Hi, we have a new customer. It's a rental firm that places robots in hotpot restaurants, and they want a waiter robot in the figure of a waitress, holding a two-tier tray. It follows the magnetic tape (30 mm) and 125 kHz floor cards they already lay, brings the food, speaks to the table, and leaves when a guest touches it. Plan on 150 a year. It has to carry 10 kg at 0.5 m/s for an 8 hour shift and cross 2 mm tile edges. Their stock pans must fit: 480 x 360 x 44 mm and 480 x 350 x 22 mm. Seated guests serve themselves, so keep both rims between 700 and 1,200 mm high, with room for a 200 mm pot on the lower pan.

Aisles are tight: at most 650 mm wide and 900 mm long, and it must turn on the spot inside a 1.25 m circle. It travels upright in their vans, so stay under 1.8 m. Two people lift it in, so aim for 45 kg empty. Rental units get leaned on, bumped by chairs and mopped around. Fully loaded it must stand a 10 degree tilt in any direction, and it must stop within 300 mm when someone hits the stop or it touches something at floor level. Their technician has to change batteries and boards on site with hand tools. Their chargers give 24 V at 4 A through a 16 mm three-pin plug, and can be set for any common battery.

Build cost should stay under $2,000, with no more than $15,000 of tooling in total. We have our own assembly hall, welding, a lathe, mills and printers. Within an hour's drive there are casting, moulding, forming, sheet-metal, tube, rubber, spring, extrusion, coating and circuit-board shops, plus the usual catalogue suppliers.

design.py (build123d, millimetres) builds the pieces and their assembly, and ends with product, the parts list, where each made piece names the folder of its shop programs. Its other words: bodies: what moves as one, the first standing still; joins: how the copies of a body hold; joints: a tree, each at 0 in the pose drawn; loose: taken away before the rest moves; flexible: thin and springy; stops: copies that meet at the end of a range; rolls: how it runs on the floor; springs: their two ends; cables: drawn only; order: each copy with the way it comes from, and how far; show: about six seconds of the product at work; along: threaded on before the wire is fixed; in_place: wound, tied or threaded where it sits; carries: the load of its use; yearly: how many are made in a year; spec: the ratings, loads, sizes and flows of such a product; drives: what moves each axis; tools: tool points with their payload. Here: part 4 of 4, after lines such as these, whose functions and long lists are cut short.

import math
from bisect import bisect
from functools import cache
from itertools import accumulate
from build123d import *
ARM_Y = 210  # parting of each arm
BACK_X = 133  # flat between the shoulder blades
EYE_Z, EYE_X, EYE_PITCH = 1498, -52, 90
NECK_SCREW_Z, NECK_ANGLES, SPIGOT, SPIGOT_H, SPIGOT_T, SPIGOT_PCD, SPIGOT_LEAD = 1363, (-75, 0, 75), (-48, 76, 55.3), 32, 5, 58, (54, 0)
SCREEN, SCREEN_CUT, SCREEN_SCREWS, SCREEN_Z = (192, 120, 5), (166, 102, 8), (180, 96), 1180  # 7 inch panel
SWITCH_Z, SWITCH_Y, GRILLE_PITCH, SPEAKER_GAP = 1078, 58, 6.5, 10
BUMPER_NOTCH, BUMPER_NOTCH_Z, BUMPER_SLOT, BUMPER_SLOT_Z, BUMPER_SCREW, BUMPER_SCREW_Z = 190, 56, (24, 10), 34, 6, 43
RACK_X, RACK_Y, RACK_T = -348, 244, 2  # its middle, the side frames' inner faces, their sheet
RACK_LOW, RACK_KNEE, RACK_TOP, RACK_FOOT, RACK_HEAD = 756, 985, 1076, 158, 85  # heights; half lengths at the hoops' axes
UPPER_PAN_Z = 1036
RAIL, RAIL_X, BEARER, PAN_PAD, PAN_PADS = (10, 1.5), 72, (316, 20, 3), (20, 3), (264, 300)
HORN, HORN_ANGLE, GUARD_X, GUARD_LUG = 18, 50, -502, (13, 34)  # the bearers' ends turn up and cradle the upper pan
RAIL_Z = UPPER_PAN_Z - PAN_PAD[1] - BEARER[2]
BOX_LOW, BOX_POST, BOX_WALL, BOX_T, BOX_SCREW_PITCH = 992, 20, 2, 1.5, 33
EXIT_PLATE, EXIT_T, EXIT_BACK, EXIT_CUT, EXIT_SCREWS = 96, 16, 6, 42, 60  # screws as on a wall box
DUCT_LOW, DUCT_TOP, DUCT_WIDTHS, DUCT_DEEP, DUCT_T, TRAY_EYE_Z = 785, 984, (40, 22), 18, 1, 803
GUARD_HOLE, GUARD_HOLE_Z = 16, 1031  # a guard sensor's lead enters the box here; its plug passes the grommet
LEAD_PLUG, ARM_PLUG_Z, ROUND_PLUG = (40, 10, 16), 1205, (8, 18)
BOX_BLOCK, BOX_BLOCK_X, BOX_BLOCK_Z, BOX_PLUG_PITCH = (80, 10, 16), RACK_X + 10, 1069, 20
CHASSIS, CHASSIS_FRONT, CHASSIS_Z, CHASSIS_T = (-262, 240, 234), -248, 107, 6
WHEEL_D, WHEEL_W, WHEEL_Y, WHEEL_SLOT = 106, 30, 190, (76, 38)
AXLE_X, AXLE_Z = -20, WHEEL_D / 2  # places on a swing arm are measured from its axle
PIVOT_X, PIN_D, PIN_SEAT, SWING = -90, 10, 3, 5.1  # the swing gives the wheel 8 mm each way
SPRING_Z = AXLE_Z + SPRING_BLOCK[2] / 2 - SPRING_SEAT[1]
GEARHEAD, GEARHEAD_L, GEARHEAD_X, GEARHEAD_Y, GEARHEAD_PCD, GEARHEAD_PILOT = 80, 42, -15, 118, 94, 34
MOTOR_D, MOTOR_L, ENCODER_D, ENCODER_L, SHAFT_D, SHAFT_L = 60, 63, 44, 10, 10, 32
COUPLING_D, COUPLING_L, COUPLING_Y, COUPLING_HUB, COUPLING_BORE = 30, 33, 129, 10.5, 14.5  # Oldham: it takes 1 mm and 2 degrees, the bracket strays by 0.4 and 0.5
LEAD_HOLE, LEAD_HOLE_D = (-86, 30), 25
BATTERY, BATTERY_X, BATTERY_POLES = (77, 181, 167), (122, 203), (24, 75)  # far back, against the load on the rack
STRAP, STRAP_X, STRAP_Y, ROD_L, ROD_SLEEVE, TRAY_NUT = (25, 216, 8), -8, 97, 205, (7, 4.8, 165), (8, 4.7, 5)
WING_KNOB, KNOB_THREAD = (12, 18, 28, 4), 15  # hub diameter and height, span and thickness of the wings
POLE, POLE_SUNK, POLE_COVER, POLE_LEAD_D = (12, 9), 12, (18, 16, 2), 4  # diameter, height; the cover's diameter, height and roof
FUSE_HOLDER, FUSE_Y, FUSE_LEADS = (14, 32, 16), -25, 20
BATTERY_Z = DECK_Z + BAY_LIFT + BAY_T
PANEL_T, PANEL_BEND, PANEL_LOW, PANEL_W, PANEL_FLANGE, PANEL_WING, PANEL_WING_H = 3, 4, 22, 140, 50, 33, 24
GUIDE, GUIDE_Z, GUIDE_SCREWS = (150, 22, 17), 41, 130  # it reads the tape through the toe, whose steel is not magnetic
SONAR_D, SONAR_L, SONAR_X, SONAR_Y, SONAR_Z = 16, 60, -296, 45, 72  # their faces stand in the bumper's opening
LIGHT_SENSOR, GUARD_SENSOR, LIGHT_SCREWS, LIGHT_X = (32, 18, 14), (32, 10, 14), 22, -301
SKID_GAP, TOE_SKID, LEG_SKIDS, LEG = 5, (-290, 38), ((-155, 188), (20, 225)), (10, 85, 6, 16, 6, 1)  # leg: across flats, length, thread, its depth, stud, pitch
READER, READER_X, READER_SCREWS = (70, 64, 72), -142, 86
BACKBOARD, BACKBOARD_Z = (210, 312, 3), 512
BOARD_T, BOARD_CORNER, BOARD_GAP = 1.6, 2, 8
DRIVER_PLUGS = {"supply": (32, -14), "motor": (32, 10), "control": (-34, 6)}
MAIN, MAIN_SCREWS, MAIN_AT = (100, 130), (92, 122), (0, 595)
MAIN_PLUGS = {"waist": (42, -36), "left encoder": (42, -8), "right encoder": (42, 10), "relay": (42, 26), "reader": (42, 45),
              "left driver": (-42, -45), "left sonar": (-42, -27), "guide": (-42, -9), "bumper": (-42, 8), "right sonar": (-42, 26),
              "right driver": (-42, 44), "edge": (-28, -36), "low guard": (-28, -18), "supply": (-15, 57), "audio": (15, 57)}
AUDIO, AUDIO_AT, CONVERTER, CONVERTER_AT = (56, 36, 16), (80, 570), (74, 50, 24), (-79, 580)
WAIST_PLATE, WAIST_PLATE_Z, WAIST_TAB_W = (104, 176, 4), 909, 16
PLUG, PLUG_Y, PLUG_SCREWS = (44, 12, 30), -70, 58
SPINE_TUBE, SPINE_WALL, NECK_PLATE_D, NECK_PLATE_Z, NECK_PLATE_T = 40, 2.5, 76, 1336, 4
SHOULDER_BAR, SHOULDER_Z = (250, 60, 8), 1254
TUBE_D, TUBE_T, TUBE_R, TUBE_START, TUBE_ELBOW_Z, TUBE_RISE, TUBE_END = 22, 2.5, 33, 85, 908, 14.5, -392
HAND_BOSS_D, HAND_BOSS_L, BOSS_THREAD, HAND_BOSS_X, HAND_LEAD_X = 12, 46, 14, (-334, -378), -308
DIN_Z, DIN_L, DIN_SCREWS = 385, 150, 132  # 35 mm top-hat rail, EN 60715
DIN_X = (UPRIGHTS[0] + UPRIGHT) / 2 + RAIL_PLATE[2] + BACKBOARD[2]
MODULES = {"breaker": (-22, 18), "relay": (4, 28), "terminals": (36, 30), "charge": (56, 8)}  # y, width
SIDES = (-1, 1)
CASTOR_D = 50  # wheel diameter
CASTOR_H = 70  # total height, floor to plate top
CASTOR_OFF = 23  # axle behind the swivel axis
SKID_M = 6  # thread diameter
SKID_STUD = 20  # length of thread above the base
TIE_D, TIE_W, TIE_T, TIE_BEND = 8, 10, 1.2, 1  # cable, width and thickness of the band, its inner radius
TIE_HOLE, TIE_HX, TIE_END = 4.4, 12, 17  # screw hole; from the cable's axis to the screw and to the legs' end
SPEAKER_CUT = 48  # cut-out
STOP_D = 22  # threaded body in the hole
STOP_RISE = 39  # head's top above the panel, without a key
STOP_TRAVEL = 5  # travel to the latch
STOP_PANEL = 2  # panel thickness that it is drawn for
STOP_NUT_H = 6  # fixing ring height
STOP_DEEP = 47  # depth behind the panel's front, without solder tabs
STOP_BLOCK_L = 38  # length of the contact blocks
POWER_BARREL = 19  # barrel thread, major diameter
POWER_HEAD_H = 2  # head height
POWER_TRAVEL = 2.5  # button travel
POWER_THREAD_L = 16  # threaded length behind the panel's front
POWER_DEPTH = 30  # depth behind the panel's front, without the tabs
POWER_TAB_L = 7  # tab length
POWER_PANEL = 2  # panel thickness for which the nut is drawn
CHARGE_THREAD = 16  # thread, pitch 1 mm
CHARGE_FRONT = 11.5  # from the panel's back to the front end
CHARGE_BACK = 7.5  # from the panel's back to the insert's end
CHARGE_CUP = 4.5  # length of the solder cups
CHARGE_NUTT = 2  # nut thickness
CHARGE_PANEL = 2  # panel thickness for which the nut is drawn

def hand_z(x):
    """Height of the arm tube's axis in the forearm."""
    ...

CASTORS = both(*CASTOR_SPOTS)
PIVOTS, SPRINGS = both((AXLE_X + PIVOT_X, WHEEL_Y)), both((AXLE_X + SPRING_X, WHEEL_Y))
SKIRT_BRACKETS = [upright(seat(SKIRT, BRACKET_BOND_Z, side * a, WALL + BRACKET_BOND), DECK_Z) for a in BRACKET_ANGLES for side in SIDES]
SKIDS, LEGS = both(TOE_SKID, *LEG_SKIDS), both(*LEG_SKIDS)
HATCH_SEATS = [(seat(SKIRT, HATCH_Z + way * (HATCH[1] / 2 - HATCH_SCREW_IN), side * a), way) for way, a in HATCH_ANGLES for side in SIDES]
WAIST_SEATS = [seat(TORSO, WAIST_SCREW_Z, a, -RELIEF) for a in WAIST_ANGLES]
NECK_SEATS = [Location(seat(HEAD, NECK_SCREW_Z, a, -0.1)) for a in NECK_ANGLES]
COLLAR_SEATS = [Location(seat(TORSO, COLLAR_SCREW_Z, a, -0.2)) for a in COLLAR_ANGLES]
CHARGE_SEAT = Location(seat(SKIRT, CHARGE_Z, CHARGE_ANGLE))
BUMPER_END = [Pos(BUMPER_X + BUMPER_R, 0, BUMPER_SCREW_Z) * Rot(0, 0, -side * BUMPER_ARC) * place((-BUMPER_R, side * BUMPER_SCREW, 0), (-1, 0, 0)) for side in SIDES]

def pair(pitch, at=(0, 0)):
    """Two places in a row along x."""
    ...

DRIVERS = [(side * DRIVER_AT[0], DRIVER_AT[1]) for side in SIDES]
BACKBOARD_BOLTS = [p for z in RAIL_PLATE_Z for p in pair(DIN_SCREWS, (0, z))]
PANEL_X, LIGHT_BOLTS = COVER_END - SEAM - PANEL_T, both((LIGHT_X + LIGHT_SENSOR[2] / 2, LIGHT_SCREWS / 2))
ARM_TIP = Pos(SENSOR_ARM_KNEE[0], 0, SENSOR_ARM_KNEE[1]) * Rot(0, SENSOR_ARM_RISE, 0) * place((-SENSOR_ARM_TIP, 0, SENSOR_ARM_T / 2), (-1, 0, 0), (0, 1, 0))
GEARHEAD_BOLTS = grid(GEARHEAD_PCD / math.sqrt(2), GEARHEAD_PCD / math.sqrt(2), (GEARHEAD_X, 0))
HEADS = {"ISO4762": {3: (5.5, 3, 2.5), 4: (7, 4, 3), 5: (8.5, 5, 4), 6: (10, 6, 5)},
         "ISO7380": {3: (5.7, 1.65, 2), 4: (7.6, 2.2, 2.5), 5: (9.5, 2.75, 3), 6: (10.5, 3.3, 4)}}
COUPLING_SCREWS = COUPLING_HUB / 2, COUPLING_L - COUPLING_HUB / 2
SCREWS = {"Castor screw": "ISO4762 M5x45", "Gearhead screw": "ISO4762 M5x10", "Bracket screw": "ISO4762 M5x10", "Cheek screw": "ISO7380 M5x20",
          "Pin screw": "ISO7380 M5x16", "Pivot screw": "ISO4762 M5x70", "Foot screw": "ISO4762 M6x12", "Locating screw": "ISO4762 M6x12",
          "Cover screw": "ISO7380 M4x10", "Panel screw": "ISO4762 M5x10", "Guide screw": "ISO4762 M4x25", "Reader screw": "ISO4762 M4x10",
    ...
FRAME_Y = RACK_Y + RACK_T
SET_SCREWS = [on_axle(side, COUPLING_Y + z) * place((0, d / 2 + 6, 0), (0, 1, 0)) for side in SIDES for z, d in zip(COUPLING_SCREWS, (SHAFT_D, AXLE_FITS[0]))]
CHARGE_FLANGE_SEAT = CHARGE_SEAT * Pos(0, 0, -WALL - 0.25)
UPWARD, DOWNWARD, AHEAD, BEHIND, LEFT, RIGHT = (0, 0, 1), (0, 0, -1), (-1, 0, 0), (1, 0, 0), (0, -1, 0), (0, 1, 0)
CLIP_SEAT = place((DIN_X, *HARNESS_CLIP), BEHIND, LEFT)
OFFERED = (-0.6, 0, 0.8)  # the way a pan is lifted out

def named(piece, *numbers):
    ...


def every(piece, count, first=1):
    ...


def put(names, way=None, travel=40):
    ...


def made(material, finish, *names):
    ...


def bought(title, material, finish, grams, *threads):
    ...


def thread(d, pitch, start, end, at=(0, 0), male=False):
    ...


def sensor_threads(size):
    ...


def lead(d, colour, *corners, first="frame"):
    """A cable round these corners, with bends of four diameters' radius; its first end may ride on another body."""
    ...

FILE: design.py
def socket(board, plug, out):
    """The last corners of a cable that enters a board's socket from so far behind the panel."""
    y, z = board[0] + plug[0], board[1] + plug[1]
    return (DIN_X + out, y, z), (DIN_X + BOARD_GAP + BOARD_T + 1, y, z)


def main_plug(name, out=40):
    return socket(MAIN_AT, MAIN_PLUGS[name], out)


def driver_plug(side, name, out=40):
    return socket(DRIVERS[side > 0], DRIVER_PLUGS[name], out)


def riser(x, start, plug):
    """The corners of a cable that climbs from that height beside the board panel, at that x, and comes round its edge to a socket."""
    out, y, z = plug[0]
    beside = math.copysign(BACKBOARD[0] / 2 + 13, y)
    return (x, beside, start), (x, beside, z), (out, beside, z), *plug


def terminal(module, way, rise, across=0, out=35):
    """The last corners of a cable that enters a rail module from above (way 1) or below."""
    x, y = DIN_X + out, MODULES[module][0] + across
    return (x, y, DIN_Z + way * (39 + rise)), (x, y, DIN_Z + way * 39)


def pole(battery, side, rise=40):
    x, y, z = BATTERY_X[battery] + BATTERY_POLES[0], side * BATTERY_POLES[1], BATTERY_Z + BATTERY[2] - POLE_SUNK + POLE[1]
    return (x, y, z), (x, y, z + rise)


def fuse_lead(battery, side, way=1):
    """The first corners of the lead that leaves a battery's fuse holder (way 1) or minus plug (-1) for its pole (side -1) or for the load."""
    (x, _, top), y = pole(battery, -1)[1], way * (FUSE_Y + side * FUSE_LEADS / 2)
    return (x, y, BATTERY_Z + BATTERY[2] + FUSE_HOLDER[2]), (x, y, top)


def waist_pin(x, rise, way=1):
    z = WAIST_PLATE_Z + WAIST_PLATE[2] + way * PLUG[2] / 2
    return (x, PLUG_Y, z), (x, PLUG_Y, z + way * rise)


def rack_cables(side):
    """From the waist to the plug on the spine, through the arm to the connector in the box, and on to exit button, guard sensor and tray sensor.
    The exit button's lead lies in a loop, so that the box's face can be held aside while it is plugged in."""
    long, _, high = LEAD_PLUG
    spine, arm, box, face, guard = (side * y for y in ((SPINE_TUBE + high) / 2, ARM_Y, FRAME_Y + BOX_BLOCK[2] / 2, FRAME_Y + BOX_POST - 3, PAN_PADS[1] / 2))
    wrist, under, loop = hand_z(HAND_LEAD_X), RAIL_Z - RAIL[0] - 4, RACK_X - RACK_HEAD + BOX_POST + 8
    button, guarded, tray, feed = ((BOX_BLOCK_X + (k - 1.5) * BOX_PLUG_PITCH, box, BOX_BLOCK_Z - BOX_BLOCK[1] / 2 - ROUND_PLUG[1]) for k in range(4))
    return [lead(4, "grey", *waist_pin(3 * side - 16, 45), (-42, side * 36, 1060), (-42, side * 36, 1135), (0, spine, 1165), (0, spine, ARM_PLUG_Z - long / 2)),
            lead(4, "grey", (0, spine, ARM_PLUG_Z + long / 2), (0, spine, SHOULDER_Z), (0, arm - 19 * side, SHOULDER_Z), (0, arm, SHOULDER_Z - 19), (0, arm, TUBE_ELBOW_Z + 26),
                 (-26, arm, hand_z(-26)), (HAND_LEAD_X, arm - 3 * side, wrist), (HAND_LEAD_X, box + 6 * side, wrist), feed),
            lead(3, "grey", (RACK_X - EXIT_CUT / 2, face, GUARD_HOLE_Z + 10), (loop, face, GUARD_HOLE_Z + 10), (loop, box, BOX_LOW + 6), (button[0], box, BOX_LOW + 6), button),
            lead(3, "grey", (GUARD_X + GUARD_SENSOR[2], guard, RAIL_Z - GUARD_SENSOR[1] / 2), (RACK_X - RAIL_X - 15, guard, under), (RACK_X, guard, under),
                 (RACK_X, guard + 30 * side, GUARD_HOLE_Z), (RACK_X, box, GUARD_HOLE_Z), guarded),
            lead(3, "grey", tray, (tray[0], box, BOX_LOW + 25), (RACK_X, box + 2 * side, DUCT_TOP + 8), (RACK_X, box, TRAY_EYE_Z + LIGHT_SENSOR[0] / 2))]


def drive_cables(side, name):
    x, y, motor, swing = LEAD_HOLE[0], side * LEAD_HOLE[1], AXLE_X + GEARHEAD_X, f"{name} swing arm"
    feed = driver_plug(side, "supply", 46)
    return [lead(5, "red", (motor - MOTOR_D / 2, y + 4 * side, AXLE_Z), (x, y + 4 * side, AXLE_Z), (x, y + 4 * side, 150), *riser(-30, 150, driver_plug(side, "motor", 36)), first=swing),
            lead(3, "grey", (motor - ENCODER_D / 2, 9 * side, AXLE_Z), (x + 15, 9 * side, AXLE_Z), (x + 3, y - 4 * side, 75), (x + 3, y - 4 * side, 160),
                 *riser(2 * side - 40, 160, main_plug(f"{name} encoder")), first=swing),
            lead(5, "red", *terminal("relay", 1, 22, 9 * side, 46)[::-1], *feed),
            lead(4, "grey", *driver_plug(side, "control", 56)[::-1], *main_plug(f"{name} driver", 56)),
            lead(3, "grey", (SONAR_X + SONAR_L, side * SONAR_Y, SONAR_Z), (-212, side * SONAR_Y, SONAR_Z), (-190, side * SONAR_Y, 88), (-115, side * SONAR_Y, 88),
                 (x - 6, y, 88), (x - 6, y, 170), *riser(2 * side - 48, 170, main_plug(f"{name} sonar")))]


def drive_steps(side, n):
    """Builds drive unit n aside, and hangs it under the chassis."""
    out, back, inner, outer = (0, side, 0), (0, -side, 0), 2 * n - 1, 2 * n
    rings = lambda k: [f"Bearing inner ring-{k}", f"Bearing outer ring-{k}"]
    return [
        {"group": f"motor {n}", "steps": [put([f"Gearmotor-{n}", f"Gearmotor shaft-{n}"]), put(f"Motor key-{n}", BEHIND, 10),
                                          put(f"Motor bracket-{n}", out), put(every("Gearhead screw", 4, 4 * n - 3), out, 20)]},
        {"group": f"pivot {n}", "steps": [put(f"Pivot block-{n}"), put(f"Pivot bush-{inner}", back, 15), put(f"Pivot bush-{outer}", out, 15)]},
        {"group": f"post {n}", "steps": [put(f"Shoulder screw-{n}"), put(f"Droop pad-{n}", UPWARD, 100)]},
        {"group": f"drive {n}", "steps": [
            put(f"Axle-{n}"), put([f"Wheel key-{n}"], BEHIND, 10), put(f"Drive wheel-{n}", out, 60), put(rings(inner), back), put(rings(outer), out),
            put(f"Circlip-{inner}", back, 25), put(f"Circlip-{outer}", out, 10), put(f"Coupling key-{n}", BEHIND, 10), put(f"Swing cheek-{inner}", back),
            put([f"Pivot pin-{n}", f"Spring block-{n}"], out), put(f"@pivot {n}", out, 50), put(f"Swing cheek-{outer}", out),
            put([f"Pin screw-{inner}", *every("Cheek screw", 2, 4 * n - 3)], back, 25), put([f"Pin screw-{outer}", *every("Cheek screw", 2, 4 * n - 1)], out, 25),
            put(f"Coupling-{n}", back), put(f"@motor {n}", back), put(every("Bracket screw", 4, 4 * n - 3), back, 15),
            put(every("Set screw", 2, inner), SET_SCREWS[inner].z_axis.direction, 15)]},
        put(f"Bump stop-{n}", DOWNWARD), put(f"Spring-{n}", DOWNWARD, 60), put(f"@drive {n}", DOWNWARD, 110),
        put(every("Pivot screw", 2, inner), DOWNWARD, 80), put(f"@post {n}", DOWNWARD, 100)]


def arm_steps(side, n, name):
    """Welds an arm tube's bosses and, once its lead is drawn in, closes the arm's halves round it."""
    out, back = (0, side, 0), (0, -side, 0)
    ribs = lambda k: [f"Elbow rib-{k}", f"Wrist rib-{k}"]
    return [{"group": f"inner half {n}", "steps": [put(f"{name} arm inner-1"), put([*every("Arm tab", 8, 8 * n - 7), *ribs(2 * n - 1), f"Shoulder collar-{n}"], out)]},
            {"group": f"outer half {n}", "steps": [put(f"{name} arm outer-1"), put(ribs(2 * n), back)]},
            {"group": f"arm {n}", "steps": [put(f"{name} arm tube-1"), put(every("Hand boss", 2, 2 * n - 1), out, 50), put(f"@inner half {n}", back, 140),
                                            put(f"@outer half {n}", out, 60), put(every("Boss collar", 2, 2 * n - 1), out, 20)]},
            put(f"@arm {n}", out, 100)]


def skid_steps(n):
    """Runs a lock nut on to an anti-tip foot, and screws the foot in from below."""
    return [{"group": f"foot {n}", "steps": [put([f"Anti-tip stud-{n}", f"Anti-tip foot-{n}"]), put(f"Anti-tip nut-{n}", UPWARD, 25)]}, put(f"@foot {n}", DOWNWARD, 25)]


def box_steps(side, n):
    """Bolts one side of the rack to its hand, and fits and shuts the box there."""
    out, back = (0, side, 0), (0, -side, 0)
    return [put(every("Hand screw", 2, 2 * n - 1), out), put(f"Infrared sensor-{n + 1}", DOWNWARD, 70), put([f"Hand sleeve-{n}", f"Guard grommet-{n}", f"Box connector-{n}"], out),
            {"group": f"button {n}", "steps": [put(f"Box face-{n}"), put(f"Exit button-{n}", out), put(every("Exit screw", 2, 2 * n - 1), back)]},
            put(f"@button {n}", out), put(every("Box screw", 6, 6 * n - 5), out)]


HANDS = ((-1, 1, "left"), (1, 2, "right"))
ON_RAIL = ("Breaker-1", "Relay-1", "Terminal block-1", "Charge fuse-1")
SEAM_TABS = {"Torso front-1": every("Seam tab", 6), "Torso back-1": every("Seam tab", 4, 7), "Skirt back-1": every("Seam tab", 2, 11)}
CASTOR_UNIT = "swivel castor, top plate 60 x 60, 50 x 20 rubber, 40 kg"
MOTOR_UNIT = "DC gear motor 24 V 30 W 1.8 A (0.4 A at no load), 4GN spur gearbox 30:1, 100 rpm, 2.1 N m, with Hall encoder"
SONAR_UNIT = "ultrasonic obstacle sensor M16 x 60 with two nuts, 5 V, 0.03 to 4 m"
SKID_UNIT = "levelling foot, fixed base M6 x 20, base 20, 40 kg, stainless stud"
STOP_UNIT = "emergency stop button 22 mm, 40 mm head, twist release, 1 NC"
POWER_UNIT = "panel push button 19 mm, latching, flush, 5 A, lit 12 V"
SPEAKER_UNIT = "full-range loudspeaker 52 x 52 x 32, 8 ohm, 5 W"
CHARGE_UNIT = "GX aviation connector, 16 mm panel socket, 3 pins, 125 V, 7 A"
COUPLING_THREADS = [thread(4, 0.7, 0, 0) | {"from": [0, COUPLING_D / 2, z], "to": [0, SHAFT_D / 2, z]} for z in COUPLING_SCREWS]
HARNESS = (CLIP_SEAT * Pos(-TIE_HX, 0, TIE_T + TIE_D / 2)).position
CHARGE_LEAD = [(CHARGE_FLANGE_SEAT * Pos(0, 0, -CHARGE_BACK - CHARGE_CUP - way)).position for way in (0, 30)]

product = {
    "name": "Waiter robot with a two-tier tray",
    "yearly": 150,
    "pieces": {
        **made("ABS", "white paint", "Skirt front", "Skirt back", "Hatch", "Torso front", "Torso back", "Head front", "Head back",
               "Left arm outer", "Left arm inner", "Right arm outer", "Right arm inner"),
        **made("ABS", "#e4e0cc plastic", "Base cover"),
        "Bumper": {"folder": "bumper", "material": "ABS", "finish": "#e4e0cc plastic", "flexible": True},
        **made("ABS", "white plastic", "Skirt strip", "Head strip", "Seam tab", "Arm tab", "Elbow rib", "Wrist rib", "Shoulder collar"),
        **made("acrylic", "#2c272b clear", "Visor"),
        **made("PA12", "#2c272b paint", "Left temple", "Right temple"),
        **made("PA12", "black plastic", "Visor frame"),
        **made("PA12", "white plastic", "Neck spigot"),
        **made("stainless steel 304", "stainless steel", "Side frame", "Rack hoop", "Rack rail", "Pan bearer", "Box post", "Box face", "Box lid", "Sensor duct"),
        **made("stainless steel 304", "black paint", "Sensor panel", "Sensor arm"),
        **made("aluminium 6061-T6", "aluminium", "Chassis plate", "Castor spacer", "Tray spacer", "Swing cheek", "Pivot block", "Spring block", "Shoulder clamp"),
        **made("aluminium 5052-H32", "aluminium", "Board panel"),
        **made("acetal (POM)", "black plastic", "Battery strap"),
        **made("mild steel S235", "zinc steel", "Motor bracket", "Battery tray", "Tray divider", "Skirt bracket", "Hatch tab"),
        **made("mild steel S235", "dark grey paint", "Column foot", "Upright", "Column cap", "Rail plate", "Waist plate", "Spine", "Shoulder bar",
               "Chest plate", "Neck plate", "Left arm tube", "Right arm tube", "Hand boss"),
        **made("steel C45", "blackened steel", "Axle", "Pivot pin"),
        **made("spring steel", "spring steel", "Spring"),
        **made("rubber NR", "black rubber", "Bump stop", "Droop pad"),
        **made("FR4", "green", "Main board", "Driver board"),
        **made("FR4", "black", "Eye board"),
        **{name: {"bought": size} for name, size in SCREWS.items()},
        **{name: {"bought": SCREWS[name], "finish": "stainless steel"} for name in ("Box screw", "Hand screw", "Guard screw", "Bumper screw")},
        "Neck screw": {"bought": "TAPPING 2.9x13"},
        "Collar screw": {"bought": "TAPPING 2.9x13"},
        "Eye screw": {"bought": "TAPPING 2.9x9.5"},
        "Visor screw": {"bought": "TAPPING 2.9x9.5", "finish": "blackened steel"},
        "Set screw": {"bought": "ISO4026 M4x6"},
        "Clip washer": {"bought": "ISO7089 M4"},
        "Panel washer": {"bought": "ISO7089 M5"},
        "Battery rod": {"bought": f"ROD M5x{ROD_L}"},
        "Tray nut": {"bought": "ISO4032 M5"},
        "Anti-tip nut": {"bought": "ISO4035 M6", "finish": "stainless steel"},
        "Screen nut": {"bought": "ISO10511 M3"},
        "Guide nut": {"bought": "ISO10511 M4"},
        "Bumper nut": {"bought": "ISO10511 M4"},
        "Bearing inner ring": {"bought": "BEARING 6001"},
        "Bearing outer ring": {"bought": "BEARING 6001"},
        "Circlip": bought("shaft circlip DIN 471 12 x 1, groove 11.5 x 1.1", "spring steel", "blackened spring steel", 0.5) | {"flexible": True},
        "Coupling": bought("Oldham coupling 30 x 33, bores 10 with keyways 4 and 3, 10 N m", "aluminium", "aluminium", 48, *COUPLING_THREADS),
        "Motor key": bought("parallel key DIN6885 A 4 x 4 x 25, steel C45, as the 4GN shaft takes it", "steel C45", "bright steel", 3),
        "Coupling key": bought("parallel key DIN6885 A 3 x 3 x 8, steel C45", "steel C45", "bright steel", 0.5),
        "Wheel key": bought("parallel key DIN6885 A 4 x 4 x 20, steel C45", "steel C45", "bright steel", 2.4),
        "Pivot bush": bought("flanged plain bush 10 x 12 x 10, flange 18, plastic", "filled pa6 with solid lubricant", "dark grey plastic", 0.7),
        "Shoulder screw": bought("shoulder screw 8 x 80, M6, ISO 7379, 12.9", "alloy steel 12.9", "blackened steel", 39, thread(6, 1, 0, -11, male=True)),
        "Board standoff": bought("male-female hexagon standoff M3 x 8 + 6, 5.5 across flats, brass", "brass", "brass", 1.8, thread(3, 0.5, -0.75, -6, male=True), thread(3, 0.5, BOARD_GAP, 2)),
        "Speaker standoff": bought("hexagon standoff M3 x 10, female-female, 5.5 across flats, brass", "brass", "brass", 1.8, thread(3, 0.5, 0, 5), thread(3, 0.5, SPEAKER_GAP, 5)),
        "Upper pan": bought("stock catering pan 480 x 360 x 44, stainless 0.6, rolled rim", "stainless steel 304", "stainless steel", 1150),
        "Lower pan": bought("stock catering tray 480 x 350 x 22, stainless 0.6, rolled rim", "stainless steel 304", "stainless steel", 930),
        "Pan pad": {"bought": "FOOT 20x3"},
        "Speaker gasket": bought("self-adhesive EPDM foam speaker gasket 52 x 45 x 12", "foam", "black rubber", 1),
        "Boss collar": bought("EPDM foam sleeve 11.5 x 20.5, 8 long", "foam", "black rubber", 0.3),
        "Guard grommet": bought("rubber grommet for a 16 mm hole, 16 x 12, 2 mm panel", "rubber", "black rubber", 1.4) | {"flexible": True},
        "Anti-tip leg": bought("male-female hexagon standoff M6 x 85 + 6, 10 across flats, steel", "zinc steel", "zinc steel", 55,
                               thread(6, 1, -1.5, -LEG[4], male=True), thread(6, 1, LEG[1], LEG[1] - LEG[3])),
        "Anti-tip foot": bought(SKID_UNIT, "pa6", "black plastic", 1.5),
        "Anti-tip stud": bought(SKID_UNIT, "stainless steel 304", "stainless steel", 5.3, thread(SKID_M, 1, 0, SKID_STUD, male=True)),
        "Wing knob": bought("nylon wing knob M5, blind, 28 across", "pa6", "black plastic", 3, thread(5, 0.8, 0, KNOB_THREAD)),
        "Rod sleeve": bought("silicone insulating sleeve 4.8 x 7, 165 long", "silicone", "black rubber", 4),
        "Pole cover": bought("battery terminal cover for M5 poles, 18 x 16", "rubber", "black rubber", 3),
        "Battery pad": bought("self-adhesive EPDM foam pad 24 x 30 x 6", "foam", "black rubber", 0.6),
        "Shoulder sleeve": bought("silicone cable sleeve 15 x 17.5, 12 long", "silicone", "black rubber", 1),
        "Hand sleeve": bought("silicone cable sleeve 10 x 12.5, 30 long", "silicone", "black rubber", 1.5),
        "Harness clip": bought("nylon P-clip 8 mm, 10 wide, M4, black", "pa6", "black plastic", 0.75) | {"flexible": True},
        "Grommet": bought("rubber grommet for a 25 mm hole, 25 x 20, 6 mm panel", "rubber", "black rubber", 3) | {"flexible": True},
        "Castor plate": bought(CASTOR_UNIT, "zinc steel", "zinc steel", 108),
        "Castor fork": bought(CASTOR_UNIT, "zinc steel", "zinc steel", 93),
        "Castor wheel": bought(CASTOR_UNIT, "rubber", "grey", 33),
        "Gearmotor": bought(MOTOR_UNIT, "steel", "dark grey paint", 1430, *[thread(5, 0.8, 0, -12, p) for p in GEARHEAD_BOLTS]),
        "Gearmotor shaft": bought(MOTOR_UNIT, "steel", "bright steel", 30),
        "Drive wheel": bought("drive wheel 106 x 30, polyurethane tread on an aluminium hub, bore 12 with keyway", "polyurethane", "black rubber", 330),
        "Battery": bought("sealed lead-acid battery 12 V 22 Ah, 181 x 77 x 167, M5 terminals", "ABS", "black plastic", 6000),
        "Mounting rail": bought("top-hat rail EN 60715, 35 x 7.5, 150 long", "zinc steel", "zinc steel", 52),
        "Fuse holder": bought("covered holder with 15 A blade fuse, 32 V, 6.3 mm push-on terminals, self-adhesive", "PA6", "black plastic", 15),
        "Minus plug": bought("keyed one-pole lead connector pair, 30 A, covered, self-adhesive", "PA6", "black plastic", 15),
        "Breaker": bought("DC circuit breaker 16 A 60 V, one pole", "PA6", "white plastic", 110),
        "Relay": bought("power relay in a rail socket, coil 12 V, two contacts 16 A 30 V DC", "PA6", "blue plastic", 100),
        "Terminal block": bought("rail distribution terminal block, two poles, 32 A", "PA6", "grey plastic", 70),
        "Charge fuse": bought("rail fuse terminal with 5 A fuse and blocking diode", "PA6", "grey plastic", 25),
        "Converter": bought("DC-DC converter 24 V to 12 V 5 A, with enable input", "aluminium", "aluminium", 140),
        "Audio module": bought("MP3 voice module with memory card and 5 W amplifier, 12 V", "ABS", "black plastic", 35),
        "Guide sensor": bought("magnetic guide sensor, 8 points, 12 V, analogue output", "ABS", "black plastic", 110),
        "Card reader": bought("RFID floor card reader 125 kHz, 12 V, 3.3 V serial", "ABS", "black plastic", 150),
        "Ultrasonic sensor": bought(SONAR_UNIT, "PBT", "black plastic", 22, thread(SONAR_D, 1, 0, -SONAR_L, male=True)),
        "Sensor nut": bought(SONAR_UNIT, "PBT", "black plastic", 1.2, thread(SONAR_D, 1, 0, 4)),
        "Safety edge": bought("miniature safety edge 12 x 10, 160 long, normally closed, 10 N, 24 V 0.5 A, clip-on foot for 3 mm sheet", "rubber", "black rubber", 22),
        "Infrared sensor": bought("infrared time-of-flight proximity sensor 5 V, set to 0.3 m, 10 degree beam, 32 x 18 x 14, two M3 inserts", "ABS", "black plastic", 8, *sensor_threads(LIGHT_SENSOR)),
        "Guard sensor": bought("infrared range sensor 5 V, 60 x 60 degree field, 0.02 to 2 m, 32 x 10 x 14, two M3 inserts", "ABS", "black plastic", 8, *sensor_threads(GUARD_SENSOR)),
        "Lead plug": bought("keyed connector block, 6 ways, 1 A, with 8 mm round plugs, self-adhesive", "PA6", "white plastic", 7),
        "Box connector": bought("keyed distribution block, 1 A, with four 8 mm round plugs 20 apart, self-adhesive", "PA6", "white plastic", 20),
        "Waist connector": bought("keyed panel connector pair, 22 ways, 3 A", "PA6", "white plastic", 25),
        "Touch screen": bought("7 inch serial touch panel with bezel, 12 V 4 W", "ABS", "black plastic", 380),
        "Exit button": bought("touch exit button with black acrylic face and blue light, 12 V", "acrylic", "black plastic", 90, *[thread(3, 0.5, 0, 5, p) for p in pair(EXIT_SCREWS)]),
        "Stop button": bought(STOP_UNIT, "pa6", "black plastic", 14, thread(STOP_D, 1.5, -13, -0.5, male=True)),
        "Stop head": bought(STOP_UNIT, "pa6", "red plastic", 14),
        "Stop nut": bought(STOP_UNIT, "pa6", "grey plastic", 4, thread(STOP_D, 1.5, -STOP_PANEL - STOP_NUT_H, -STOP_PANEL)),
        "Stop contacts": bought(STOP_UNIT, "pa6", "grey plastic", 17),
        "Power switch": bought(POWER_UNIT, "stainless steel 304", "stainless steel", 21.6, thread(POWER_BARREL, 1, 0, -POWER_THREAD_L, male=True)),
        "Power button": bought(POWER_UNIT, "stainless steel 304", "stainless steel", 3.6),
        "Power nut": bought(POWER_UNIT, "nickel brass", "nickel", 4.2, thread(POWER_BARREL, 1, -POWER_PANEL, -POWER_PANEL - 3)),
        "Speaker frame": bought(SPEAKER_UNIT, "zinc steel", "zinc steel", 67),
        "Speaker magnet": bought(SPEAKER_UNIT, "hard ferrite", "black ferrite", 37),
        "Speaker cone": bought(SPEAKER_UNIT, "paper", "black paper", 1.4) | {"flexible": True},
        "Speaker terminals": bought(SPEAKER_UNIT, "tinned brass on fibre board", "tin", 0.4),
        "Charging socket": bought(CHARGE_UNIT, "zinc alloy, nickel plated", "nickel", 9.6, thread(CHARGE_THREAD, 1, 0, CHARGE_FRONT, male=True)),
        "Charging insert": bought(CHARGE_UNIT, "phenolic", "black plastic", 1.2),
        "Charging pins": bought(CHARGE_UNIT, "brass, silver plated", "brass", 1.4),
        "Charging nut": bought(CHARGE_UNIT, "brass, nickel plated", "nickel", 1.4, thread(CHARGE_THREAD, 1, CHARGE_PANEL, CHARGE_PANEL + CHARGE_NUTT)),
        "Scarf": bought("hemmed polyester neckerchief 600 x 600", "fabric", "#43308c fabric", 30),
    },
    "bodies": {
        "frame": ["Chassis plate-1"],
        **{f"{name} swing arm": [f"Gearmotor-{n}", f"Motor bracket-{n}", f"Pivot pin-{n}", f"Spring block-{n}",
                                 *[c for piece in ("Swing cheek", "Bearing outer ring", "Pin screw") for c in every(piece, 2, 2 * n - 1)],
                                 *[c for piece in ("Gearhead screw", "Bracket screw", "Cheek screw") for c in every(piece, 4, 4 * n - 3)]] for _, n, name in HANDS},
        **{f"{name} wheel": [f"Drive wheel-{n}", f"Axle-{n}", f"Wheel key-{n}", f"Coupling-{n}", f"Motor key-{n}", f"Coupling key-{n}", f"Gearmotor shaft-{n}",
                             *[c for piece in ("Set screw", "Bearing inner ring", "Circlip") for c in every(piece, 2, 2 * n - 1)]] for _, n, name in HANDS},
        **{f"castor fork {n}": [f"Castor fork-{n}"] for n in range(1, 5)},
        **{f"castor wheel {n}": [f"Castor wheel-{n}"] for n in range(1, 5)},
        "upper pan": ["Upper pan-1"],
        "lower pan": ["Lower pan-1"],
        "stop head": ["Stop head-1"],
        "power button": ["Power button-1"],
    },
    "joins": [
        *[[f"Bearing inner ring-{k}", f"Axle-{(k + 1) // 2}", "press"] for k in range(1, 5)],
        *[[f"Bearing outer ring-{k}", f"Swing cheek-{k}", "glue"] for k in range(1, 5)],  # retaining compound, which sets once the swing arm is screwed up
        *[[f"Pivot bush-{k}", f"Pivot block-{(k + 1) // 2}", "press"] for k in range(1, 5)],
        ["Charging insert-1", "Charging socket-1", "press"],  # comes fixed in its shell
        *[[stop, "Chassis plate-1", "glue"] for stop in every("Bump stop", 2)],
        *[[f"Droop pad-{n}", f"Shoulder screw-{n}", "glue"] for n in (1, 2)],
        # MIG fillets on the steel frame
        ["Tray divider-1", "Battery tray-1", "weld"],
        *[[tube, end, "weld"] for tube in every("Upright", 4) for end in ("Column foot-1", "Column cap-1")],
        *[[tube, bar, "weld"] for tube in named("Upright", 3, 4) for bar in every("Rail plate", 2)],
        *[["Spine-1", other, "weld"] for other in ("Waist plate-1", "Chest plate-1", "Shoulder bar-1", "Neck plate-1")],
        *[[boss, f"{name.title()} arm tube-1", "weld"] for _, n, name in HANDS for boss in every("Hand boss", 2, 2 * n - 1)],
        # TIG seams on the stainless rack
        *[[frame, other, "weld"] for frame in every("Side frame", 2) for other in every("Rack hoop", 2) + every("Rack rail", 2)],
        *[[f"Side frame-{n}", other, "weld"] for n in (1, 2) for other in (*every("Box post", 2, 2 * n - 1), f"Box lid-{n}", f"Sensor duct-{n}")],
        *[[f"Box lid-{(k + 1) // 2}", f"Box post-{k}", "weld"] for k in range(1, 5)],
        *[[bearer, rail, "weld"] for bearer in every("Pan bearer", 2) for rail in every("Rack rail", 2)],
        # joins that come apart; machine screws without a lock nut take medium threadlocker, or a nylon patch where they pass through plastics
        *[[f"Shoulder sleeve-{n}", f"{name.title()} arm tube-1", "press"] for _, n, name in HANDS],
        *[[f"Hand sleeve-{n}", f"Side frame-{n}", "press"] for n in (1, 2)],
        *[[f"Pole cover-{k + 1}", f"Battery-{k // 2 + 1}", "press"] for k in range(4)],
        *[[f"Rod sleeve-{k}", f"Battery rod-{k}", "press"] for k in range(1, 5)],
        ["Safety edge-1", "Sensor panel-1", "clamp"],
        *[[f"Boss collar-{k}", f"Hand boss-{k}", "press"] for k in range(1, 5)],
        *[[f"Shoulder clamp-{n}", f"{name.title()} arm tube-1", "clamp"] for _, n, name in HANDS],
        *[[module, "Mounting rail-1", "snap"] for module in ON_RAIL],
        # structural adhesive, on faces masked from the paint; the torso's back is only screwed, and comes off for service
        # the bonded seams of skirt, head and arms are filled, sanded flush and sprayed over
        *[[f"{shell} front-1", f"{shell} back-1", "glue"] for shell in ("Skirt", "Head")],
        *[[f"{name} arm inner-1", f"{name} arm {other}-1", "glue"] for name in ("Left", "Right") for other in ("outer", "tube")],
        *[[backing, f"{backing.split()[0]} {half}-1", "glue"] for backing in (*every("Skirt strip", 2), "Head strip-1") for half in ("front", "back")],
        *[[tab, f"{name.title()} arm {half}-1", "glue"] for _, n, name in HANDS for tab in every("Arm tab", 8, 8 * n - 7) for half in ("inner", "outer")],
        *[[f"{rib} rib-{k}", f"{name.title()} arm {half}-1", "glue"] for _, n, name in HANDS for rib in ("Elbow", "Wrist") for k, half in ((2 * n - 1, "inner"), (2 * n, "outer"))],
        *[[f"Shoulder collar-{n}", f"{name.title()} arm {other}-1", "glue"] for _, n, name in HANDS for other in ("inner", "tube")],
        *[[tab, shell, "glue"] for shell, tabs in SEAM_TABS.items() for tab in tabs],
        ["Torso front-1", "Chest plate-1", "glue"],
        *[[bracket, "Skirt back-1" if k < 2 else "Skirt front-1", "glue"] for k, bracket in enumerate(every("Skirt bracket", 6))],
        *[[tab, "Skirt back-1", "glue"] for tab in every("Hatch tab", 4)],
        ["Torso front-1", "Waist plate-1", "glue"], ["Visor-1", "Visor frame-1", "glue"],
        *[[f"{name} temple-1", "Head front-1", "glue"] for name in ("Left", "Right")],
        # self-adhesive backs and tape, all on flat faces
        *[[part, f"Side frame-{n}", "glue"] for n in (1, 2) for part in (f"Infrared sensor-{n + 1}", f"Box connector-{n}")],
        *[[plug, "Spine-1", "glue"] for plug in every("Lead plug", 2)],
        ["Speaker gasket-1", "Torso back-1", "glue"],
        *[[f"Pan pad-{k + 1}", f"Pan bearer-{k % 2 + 1}", "glue"] for k in range(4)],
        *[[f"Battery pad-{k + 1}", f"Battery-{k // 2 + 1}", "glue"] for k in range(4)],
        *[[f"Fuse holder-{n}", f"Battery-{n}", "glue"] for n in (1, 2)],
        ["Minus plug-1", "Battery-2", "glue"],
    ],
    "joints": [
        *[{"name": f"{name} suspension", "type": "hinge", "on": "frame", "moves": f"{name} swing arm", "at": [AXLE_X + PIVOT_X, side * WHEEL_Y, AXLE_Z], "axis": LEFT,
           "range": [-SWING, SWING]} for side, _, name in HANDS],
        *[{"name": f"{name} wheel", "type": "hinge", "on": f"{name} swing arm", "moves": f"{name} wheel", "at": [AXLE_X, side * WHEEL_Y, AXLE_Z], "axis": LEFT} for side, _, name in HANDS],
        *[{"name": f"castor swivel {n}", "type": "hinge", "on": "frame", "moves": f"castor fork {n}", "at": [*p, CASTOR_H], "axis": UPWARD} for n, p in enumerate(CASTORS, 1)],
        *[{"name": f"castor wheel {n}", "type": "hinge", "on": f"castor fork {n}", "moves": f"castor wheel {n}", "at": [x + CASTOR_OFF, y, CASTOR_D / 2], "axis": LEFT}
          for n, (x, y) in enumerate(CASTORS, 1)],
        # The pans lie loose and are lifted out by hand
        *[{"name": name, "type": "slide", "on": "frame", "moves": name, "at": [RACK_X, 0, z], "axis": OFFERED, "range": [0, 160], "loose": True}
          for name, z in (("upper pan", UPPER_PAN_Z), ("lower pan", RACK_LOW + RACK_T))],
        {"name": "stop", "type": "slide", "on": "frame", "moves": "stop head", "at": [BACK_X + STOP_RISE, SWITCH_Y, SWITCH_Z], "axis": AHEAD, "range": [0, STOP_TRAVEL]},
        {"name": "power", "type": "slide", "on": "frame", "moves": "power button", "at": [BACK_X + POWER_HEAD_H, -SWITCH_Y, SWITCH_Z], "axis": AHEAD, "range": [0, POWER_TRAVEL]},
    ],
    "stops": [{"joint": f"{name} suspension", "at": way * SWING, "between": [f"Spring block-{n}", f"{pad}-{n}"]}
              for _, n, name in HANDS for way, pad in ((-1, "Droop pad"), (1, "Bump stop"))],
    "springs": [{"copy": f"Spring-{n}", "from": [f"{name} swing arm", [*SPRINGS[n - 1], SPRING_Z]], "to": ["frame", [*SPRINGS[n - 1], CHASSIS_Z]]} for _, n, name in HANDS],
    "drives": [{"joint": f"{name} wheel", "by": [f"Gearmotor-{n}", f"Gearmotor shaft-{n}"], "rated": 2.1, "peak": 4.2, "speed": 600, "brake": False} for _, n, name in HANDS],
    "rolls": {"along": AHEAD, "wheels": [[f"{name} wheel", f"Drive wheel-{n}"] for _, n, name in HANDS] + [[f"castor wheel {n}", f"Castor wheel-{n}"] for n in range(1, 5)]},
    "tools": [{"on": "Rack rail-1", "at": [RACK_X, 0, UPPER_PAN_Z], "payload_kg": 10}],
    "carries": [{"on": ["Upper pan-1"], "newtons": 60}, {"on": ["Lower pan-1"], "newtons": 40}],
    # 24 V, 22 Ah: two batteries in series, each with a 15 A fuse beside its plus pole; 16 A breaker, terminal block. A lead ties the block's minus pole to the column.
    # The load leads push on to the fuse holders, and the last minus lead has a keyed plug that fits neither of them: with these three off, the batteries lift out.
    # The charging socket feeds the block with 4 A through its own 5 A fuse and a diode, so that its open pins are dead.
    # 24 V motor rail, 6.4 A peak: terminal block, relay contacts, one lead to each driver board, which limits its motor to 3.2 A and reports its current.
    # A thrust 25 N (0.5 A a motor) over what rolling and ramp need counts as a collision, forward or back, once it lasts for 30 mm of wheel travel or 0.3 s; the controller
    # then cuts the drives. That is under the 42 N at which a wet tyre spins and the 50 N at which a blocked rack lifts the castors. A lip is climbed within 15 mm.
    # 12 V, 2 A peak, from the converter through the main board's resettable 3 A fuse: screen, audio module, eyes, guide sensor, card reader, relay coils.
    # 5 V, from the main board's step-down stage: encoders, ultrasonic and infrared sensors, and the controller's 3.3 V regulator.
    # The rack's 12 V (exit buttons) and 5 V (tray and guard sensors) each pass a resettable 0.3 A fuse of their own.
    # Each encoder and sensor has its own input on the main board; those above the waist share the harness and the waist connector.
    # Two guard sensors look ahead from the front edge of the upper pan's floor. The third looks up from the bumper's opening, between 10 and 70 degrees:
    # it sees a bench, a table's edge or a child across the rack's whole width, up to 30 mm from the lower pan's rim.
    # The supply relay's coil runs through the NC contacts of stop button and safety edge, and a transistor that the controller holds on; its second contact feeds the drivers' brake relays.
    # When one of them opens, or the robot is off, the supply is cut and each brake relay falls back and puts 33 ohm across its motor; staff restart it on the screen.
    # That stops the loaded robot within 0.2 m from 0.5 m/s, no harder than its tyres grip, and damps a push. It is meant for level floors, and has no holding brake.
    # The power switch closes the converter's enable line. The charging socket's third pin inhibits travel.
    "cables": [
        *[lead(POLE_LEAD_D, "red", *pole(battery, -1), *fuse_lead(battery, -1)[::-1]) for battery in (0, 1)],
        lead(POLE_LEAD_D, "black", *pole(0, 1, 24), *fuse_lead(1, 1)[::-1]),
        lead(POLE_LEAD_D, "red", *fuse_lead(0, 1), *terminal("breaker", -1, 22)),
        lead(POLE_LEAD_D, "black", *pole(1, 1), *fuse_lead(1, -1, -1)[::-1]),
        lead(POLE_LEAD_D, "black", *fuse_lead(1, 1, -1), *terminal("terminals", -1, 22, 9, 42)),
        lead(4, "red", *terminal("breaker", 1, 20, 0, 14)[::-1], *terminal("terminals", 1, 20, -9, 14)),

        lead(4, "red", *terminal("terminals", -1, 30, 3, 30)[::-1], *terminal("relay", -1, 30, 0, 30)),
        lead(5, "black", *CHARGE_LEAD, (DIN_X + 30, CHARGE_LEAD[1].Y, 290), *terminal("charge", -1, 40, 0, 30)),
        lead(4, "red", *terminal("charge", 1, 20, 0, 20)[::-1], *terminal("terminals", 1, 20, -13, 20)),
        lead(3, "grey", *terminal("charge", 1, 20, 0, 46)[::-1], *main_plug("relay", 70)),
        lead(5, "red", *terminal("terminals", -1, 42, -4, 21)[::-1], (DIN_X + 18, CONVERTER_AT[0] - 16, DIN_Z - 81), (DIN_X + 18, CONVERTER_AT[0] - 16, CONVERTER_AT[1] - CONVERTER[0] / 2)),
        lead(4, "black", (DIN_X + CONVERTER[2], CONVERTER_AT[0], CONVERTER_AT[1] + 30), (DIN_X + 50, CONVERTER_AT[0], CONVERTER_AT[1] + 30), *main_plug("supply", 50)),
        lead(3, "grey", *terminal("relay", 1, 20, 0, 40)[::-1], *main_plug("relay", 64)),
        lead(3, "green", *terminal("terminals", 1, 20, 0, 30)[::-1], (DIN_X + 30, *BACKBOARD_BOLTS[1]), (DIN_X + HEADS["ISO4762"][4][1], *BACKBOARD_BOLTS[1])),
        *[cable for side, _, name in HANDS for cable in drive_cables(side, name)],
        lead(3, "grey", (READER_X + READER[0] / 2, 23, 72), (LEAD_HOLE[0] - 3, 23, 72), (LEAD_HOLE[0] - 3, 23, 180), *riser(-48, 180, main_plug("reader"))),
        lead(3, "grey", (PANEL_X - 8, -24, GUIDE_Z + GUIDE[1] / 2), (PANEL_X - 8, -24, 140), *riser(-56, 140, main_plug("guide"))),
        lead(3, "black", (LIGHT_X + 10, 12, BUMPER_SLOT_Z + LIGHT_SENSOR[1] / 2), (-284, 24, 54), (PANEL_X - 8, 24, 66), (PANEL_X - 8, 24, 145), *riser(-60, 145, main_plug("bumper"))),
        lead(3, "black", (-301, -24, PANEL_LOW + PANEL_T + 2), (PANEL_X - 14, -24, 66), (PANEL_X - 14, -24, 150), *riser(-64, 150, main_plug("edge"))),
        lead(3, "black", *[(ARM_TIP * Pos(GUARD_SENSOR[0] / 2 + out, 6, -10)).position for out in (0, 13)], (PANEL_X - 14, 29, 80), (PANEL_X - 14, 29, 155),
             *riser(-68, 155, main_plug("low guard"))),
        lead(3, "grey", (DIN_X + AUDIO[2], AUDIO_AT[0] - 10, AUDIO_AT[1] + 25), (DIN_X + 34, AUDIO_AT[0] - 10, AUDIO_AT[1] + 25), *main_plug("audio", 34)),
        lead(8, "black", *waist_pin(0, 50, -1), (HARNESS.X, PLUG_Y, 800), *[(HARNESS.X, HARNESS.Y, z) for z in (710, 622)], (DIN_X + 78, HARNESS.Y, 592), *main_plug("waist", 78)),
        lead(4, "grey", *waist_pin(18, 50), (70, -30, 1020), (70, -30, SCREEN_Z), (BACK_X - 22, -30, SCREEN_Z)),
        lead(4, "red", *waist_pin(4, 45), (60, -30, 990), (BACK_X - STOP_DEEP + 8, SWITCH_Y, 1025), (BACK_X - STOP_DEEP + 8, SWITCH_Y, SWITCH_Z - STOP_BLOCK_L / 2)),
        lead(4, "grey", *waist_pin(11, 151), (60, -SWITCH_Y, SWITCH_Z), (BACK_X - POWER_DEPTH - POWER_TAB_L, -SWITCH_Y, SWITCH_Z)),
        lead(4, "grey", *waist_pin(-2, 28), (50, -32, 965), (100, 0, 1010), (100, 0, SWITCH_Z - SPEAKER_CUT / 2 + 1)),
        # the eyes' lead lies in a loop in the head: it reaches 150 mm out of the window, and is plugged in there
        lead(4, "grey", *waist_pin(-8, 100), (*SPIGOT_LEAD, 1100), (*SPIGOT_LEAD, 1400), (110, 30, 1460), (100, 30, 1545), (20, -40, 1560), (10, 0, EYE_Z), (EYE_X + BOARD_T + 1, 0, EYE_Z)),
        *[cable for side in SIDES for cable in rack_cables(side)],
    ],
    "order": [
        put("Chassis plate-1"), put(every("Grommet", 2), UPWARD, 15), put(every("Castor spacer", 16), DOWNWARD),
        *[put([f"Castor plate-{n}", f"Castor fork-{n}", f"Castor wheel-{n}"], DOWNWARD) for n in range(1, 5)],
        put(every("Castor screw", 16), DOWNWARD, 70),
        *[step for side, n, _ in HANDS for step in drive_steps(side, n)],
        put("Card reader-1", DOWNWARD, 80), put(every("Reader screw", 2), DOWNWARD),
        {"group": "low guard", "steps": [put("Sensor arm-1"), put("Guard sensor-3", ARM_TIP.y_axis.direction), put(every("Sensor screw", 2), -ARM_TIP.y_axis.direction, 10)]},
        {"group": "sensors", "steps": [put("Sensor panel-1"), put([*every("Ultrasonic sensor", 2), "Guide sensor-1"], AHEAD, 70), put(every("Sensor nut", 2), AHEAD, 60),
                                       put(every("Sensor nut", 2, 3), BEHIND), put(every("Guide screw", 2), AHEAD), put(every("Guide nut", 2), BEHIND),
                                       put("Infrared sensor-1", UPWARD), put(every("Guard screw", 2, 5), DOWNWARD), put("Safety edge-1", AHEAD),
                                       put("@low guard", AHEAD, 60), put(every("Sensor screw", 2, 3), AHEAD)]},
        put("@sensors", DOWNWARD, 100), put(every("Panel washer", 4), DOWNWARD), put(every("Panel screw", 4), DOWNWARD),
        put(every("Anti-tip leg", len(LEGS)), DOWNWARD), *[step for n in range(len(SKIDS)) for step in skid_steps(n + 1)],
        put("Base cover-1", UPWARD, 110), put(every("Cover screw", 6), UPWARD),
        put("Bumper-1", AHEAD, 80), *[put(f"Bumper screw-{n}", at.z_axis.direction, 15) for n, at in enumerate(BUMPER_END, 1)],
        *[{"put": [f"Bumper nut-{n}"], "path": [tuple(at.z_axis.direction * -9), (0, 0, -50)]} for n, at in enumerate(BUMPER_END, 1)],
        {"group": "column", "steps": [put("Column foot-1"), put(every("Upright", 4), UPWARD), put("Column cap-1", UPWARD), put(every("Rail plate", 2), BEHIND)]},
        put("@column", UPWARD), put(every("Foot screw", 4), UPWARD),
        put(every("Battery rod", 4), UPWARD), put(every("Tray spacer", 4), UPWARD, ROD_L),
        {"group": "tray", "steps": [put("Battery tray-1"), put("Tray divider-1", UPWARD)]}, put("@tray", UPWARD, ROD_L), put(every("Tray nut", 4), UPWARD, ROD_L),
        put(every("Rod sleeve", 4), UPWARD, ROD_L),
        {"group": "skirt", "steps": [
            put("Skirt back-1"), put(every("Hatch tab", 4) + SEAM_TABS["Skirt back-1"], AHEAD), put(every("Skirt strip", 2), AHEAD),
            put(["Charging socket-1", "Charging insert-1", "Charging pins-1"], -CHARGE_SEAT.z_axis.direction),
            put("Charging nut-1", CHARGE_SEAT.z_axis.direction), put("Skirt front-1", AHEAD),
            *[{"put": [f"Skirt bracket-{n}"], "path": [tuple(at.x_axis.direction * -40), (0, 0, -150)]} for n, at in enumerate(SKIRT_BRACKETS, 1)]]},
        put("@skirt", UPWARD, 850), put(every("Skirt screw", 6), DOWNWARD, 20),
        # the electrics and the batteries go in through the hatch, and come out that way
        {"put": ["Board panel-1"], "path": [[20, 0, 0], [0, 0, -20], [240, 0, 0]]}, put(every("Column screw", 4), BEHIND),
        put("Mounting rail-1", BEHIND, 260), put(every("Rail screw", 2), BEHIND),
        *[put(piece, BEHIND, 260) for piece in (*ON_RAIL, "Harness clip-1", "Clip washer-1", "Clip screw-1")], put(every("Board standoff", 12), BEHIND),
        put([*every("Driver board", 2), "Main board-1", "Converter-1", "Audio module-1"], BEHIND, 260), put(every("Board screw", 12) + every("Module screw", 4), BEHIND),
        *[{"put": [f"Battery-{n}"], "path": [[0, 0, 20], [BATTERY_X[1] - x, 0, 2], [0, 0, 85], [140, 0, 0]]} for n, x in enumerate(BATTERY_X, 1)],
        {"put": every("Pole cover", 4) + every("Fuse holder", 2) + ["Minus plug-1"], "path": [[0, 0, 30], [200, 0, 0]]},
        {"put": every("Battery pad", 4), "path": [[0, 0, 10], [200, 0, 0]]},
        *[{"put": names, "path": [[0, 0, 26], [200, 0, 0]]} for names in (every("Battery strap", 2), every("Wing knob", 4))],
        put("Hatch-1", BEHIND), *[put(f"Hatch screw-{n}", at.z_dir, 15) for n, (at, _) in enumerate(HATCH_SEATS, 1)],
        {"group": "spine", "steps": [put("Waist plate-1"), put("Spine-1", UPWARD), put("Chest plate-1", UPWARD, 220), put("Shoulder bar-1", AHEAD), put("Neck plate-1", UPWARD)]},
        put("@spine", UPWARD), put(every("Cap screw", 4), UPWARD), put("Waist connector-1", UPWARD), put(every("Connector screw", 2), UPWARD),
        put("Neck spigot-1", UPWARD), put(every("Spigot screw", 4), UPWARD), put("Lead plug-1", LEFT), put("Lead plug-2", RIGHT),
        {"group": "front", "steps": [put("Torso front-1"), put(SEAM_TABS["Torso front-1"], BEHIND)]}, put("@front", AHEAD, 180),
        put(every("Shoulder clamp", 2), BEHIND, 60), put(named("Clamp screw", 3, 6), BEHIND, 60),
        *[step for side, n, name in HANDS for step in arm_steps(side, n, name.title())],
        put(every("Locating screw", 2), BEHIND), put(named("Clamp screw", 1, 2, 4, 5), BEHIND, 60), put("Shoulder sleeve-1", RIGHT, 15), put("Shoulder sleeve-2", LEFT, 15),
        {"group": "back", "steps": [
            put("Torso back-1"), put(SEAM_TABS["Torso back-1"], AHEAD), put("Touch screen-1", BEHIND), put(every("Screen screw", 4), BEHIND), put(every("Screen nut", 4), AHEAD),
            put(["Stop button-1", "Stop head-1"], BEHIND), put("Stop nut-1", AHEAD), put("Stop contacts-1", AHEAD),
            put(["Power switch-1", "Power button-1"], BEHIND, 50), put("Power nut-1", AHEAD, 50),
            put(every("Speaker standoff", 4), AHEAD), put(every("Grille screw", 4), BEHIND), put("Speaker gasket-1", AHEAD),
            put(["Speaker frame-1", "Speaker magnet-1", "Speaker cone-1", "Speaker terminals-1"], AHEAD), put(every("Speaker screw", 4), AHEAD)]},
        put("@back", BEHIND, 140), put(every("Chest screw", 2), BEHIND), *[put(f"Waist screw-{n}", at.z_dir, 15) for n, at in enumerate(WAIST_SEATS[:3], 1)],
        *[put(f"Collar screw-{n}", at.z_axis.direction, 20) for n, at in enumerate(COLLAR_SEATS, 1)],
        {"group": "head", "steps": [put("Head front-1"), put("Head strip-1", BEHIND), put("Head back-1", BEHIND), put("Left temple-1", LEFT), put("Right temple-1", RIGHT)]},
        put("@head", UPWARD), *[put(f"Neck screw-{n}", at.z_axis.direction, 15) for n, at in enumerate(NECK_SEATS, 1)],
        {"group": "eyes", "steps": [put("Visor frame-1"), put("Visor-1", AHEAD), put("Eye board-1", BEHIND, 80), put(every("Eye screw", 4), BEHIND)]},
        put("@eyes", AHEAD, 120), put("Visor screw-1", LEFT, 20), put("Visor screw-2", RIGHT, 20),
        {"group": "rack", "steps": [put("Side frame-1"), put(["Box post-1", "Box post-2", "Sensor duct-1"], LEFT), put(every("Rack rail", 2), RIGHT),
                                    put("Side frame-2", RIGHT), put(["Box post-3", "Box post-4", "Sensor duct-2"], RIGHT), put(every("Box lid", 2), UPWARD),
                                    put("Rack hoop-1", AHEAD), put("Rack hoop-2", BEHIND), put(every("Pan bearer", 2), UPWARD), put(every("Pan pad", 4), UPWARD)]},
        {"put": ["@rack"], "path": [[0, 0, 9], [-260, 0, 0]]},
        put(every("Guard sensor", 2), DOWNWARD), put(every("Guard screw", 4), UPWARD),
        *[step for side, n, _ in HANDS for step in box_steps(side, n)],
        {"put": ["Lower pan-1"], "path": [[0, 0, 15], [-380, 0, 0]]}, put("Upper pan-1", OFFERED, 200),
        {"put": ["Scarf-1"], "in_place": "tied"},
    ],
    "show": [{"light": True, "seconds": 0.5}, {"move": {"roll": 800}, "seconds": 2}, {"move": {"upper pan": 160, "lower pan": 160}, "seconds": 1},
             {"move": {"upper pan": 0, "lower pan": 0}, "seconds": 1}, {"move": {"roll": 0}, "seconds": 2}],
    "spec": {"size": [None, 570, 1600], "grams": 45000, "volts": 24, "run_hours": 8},
}
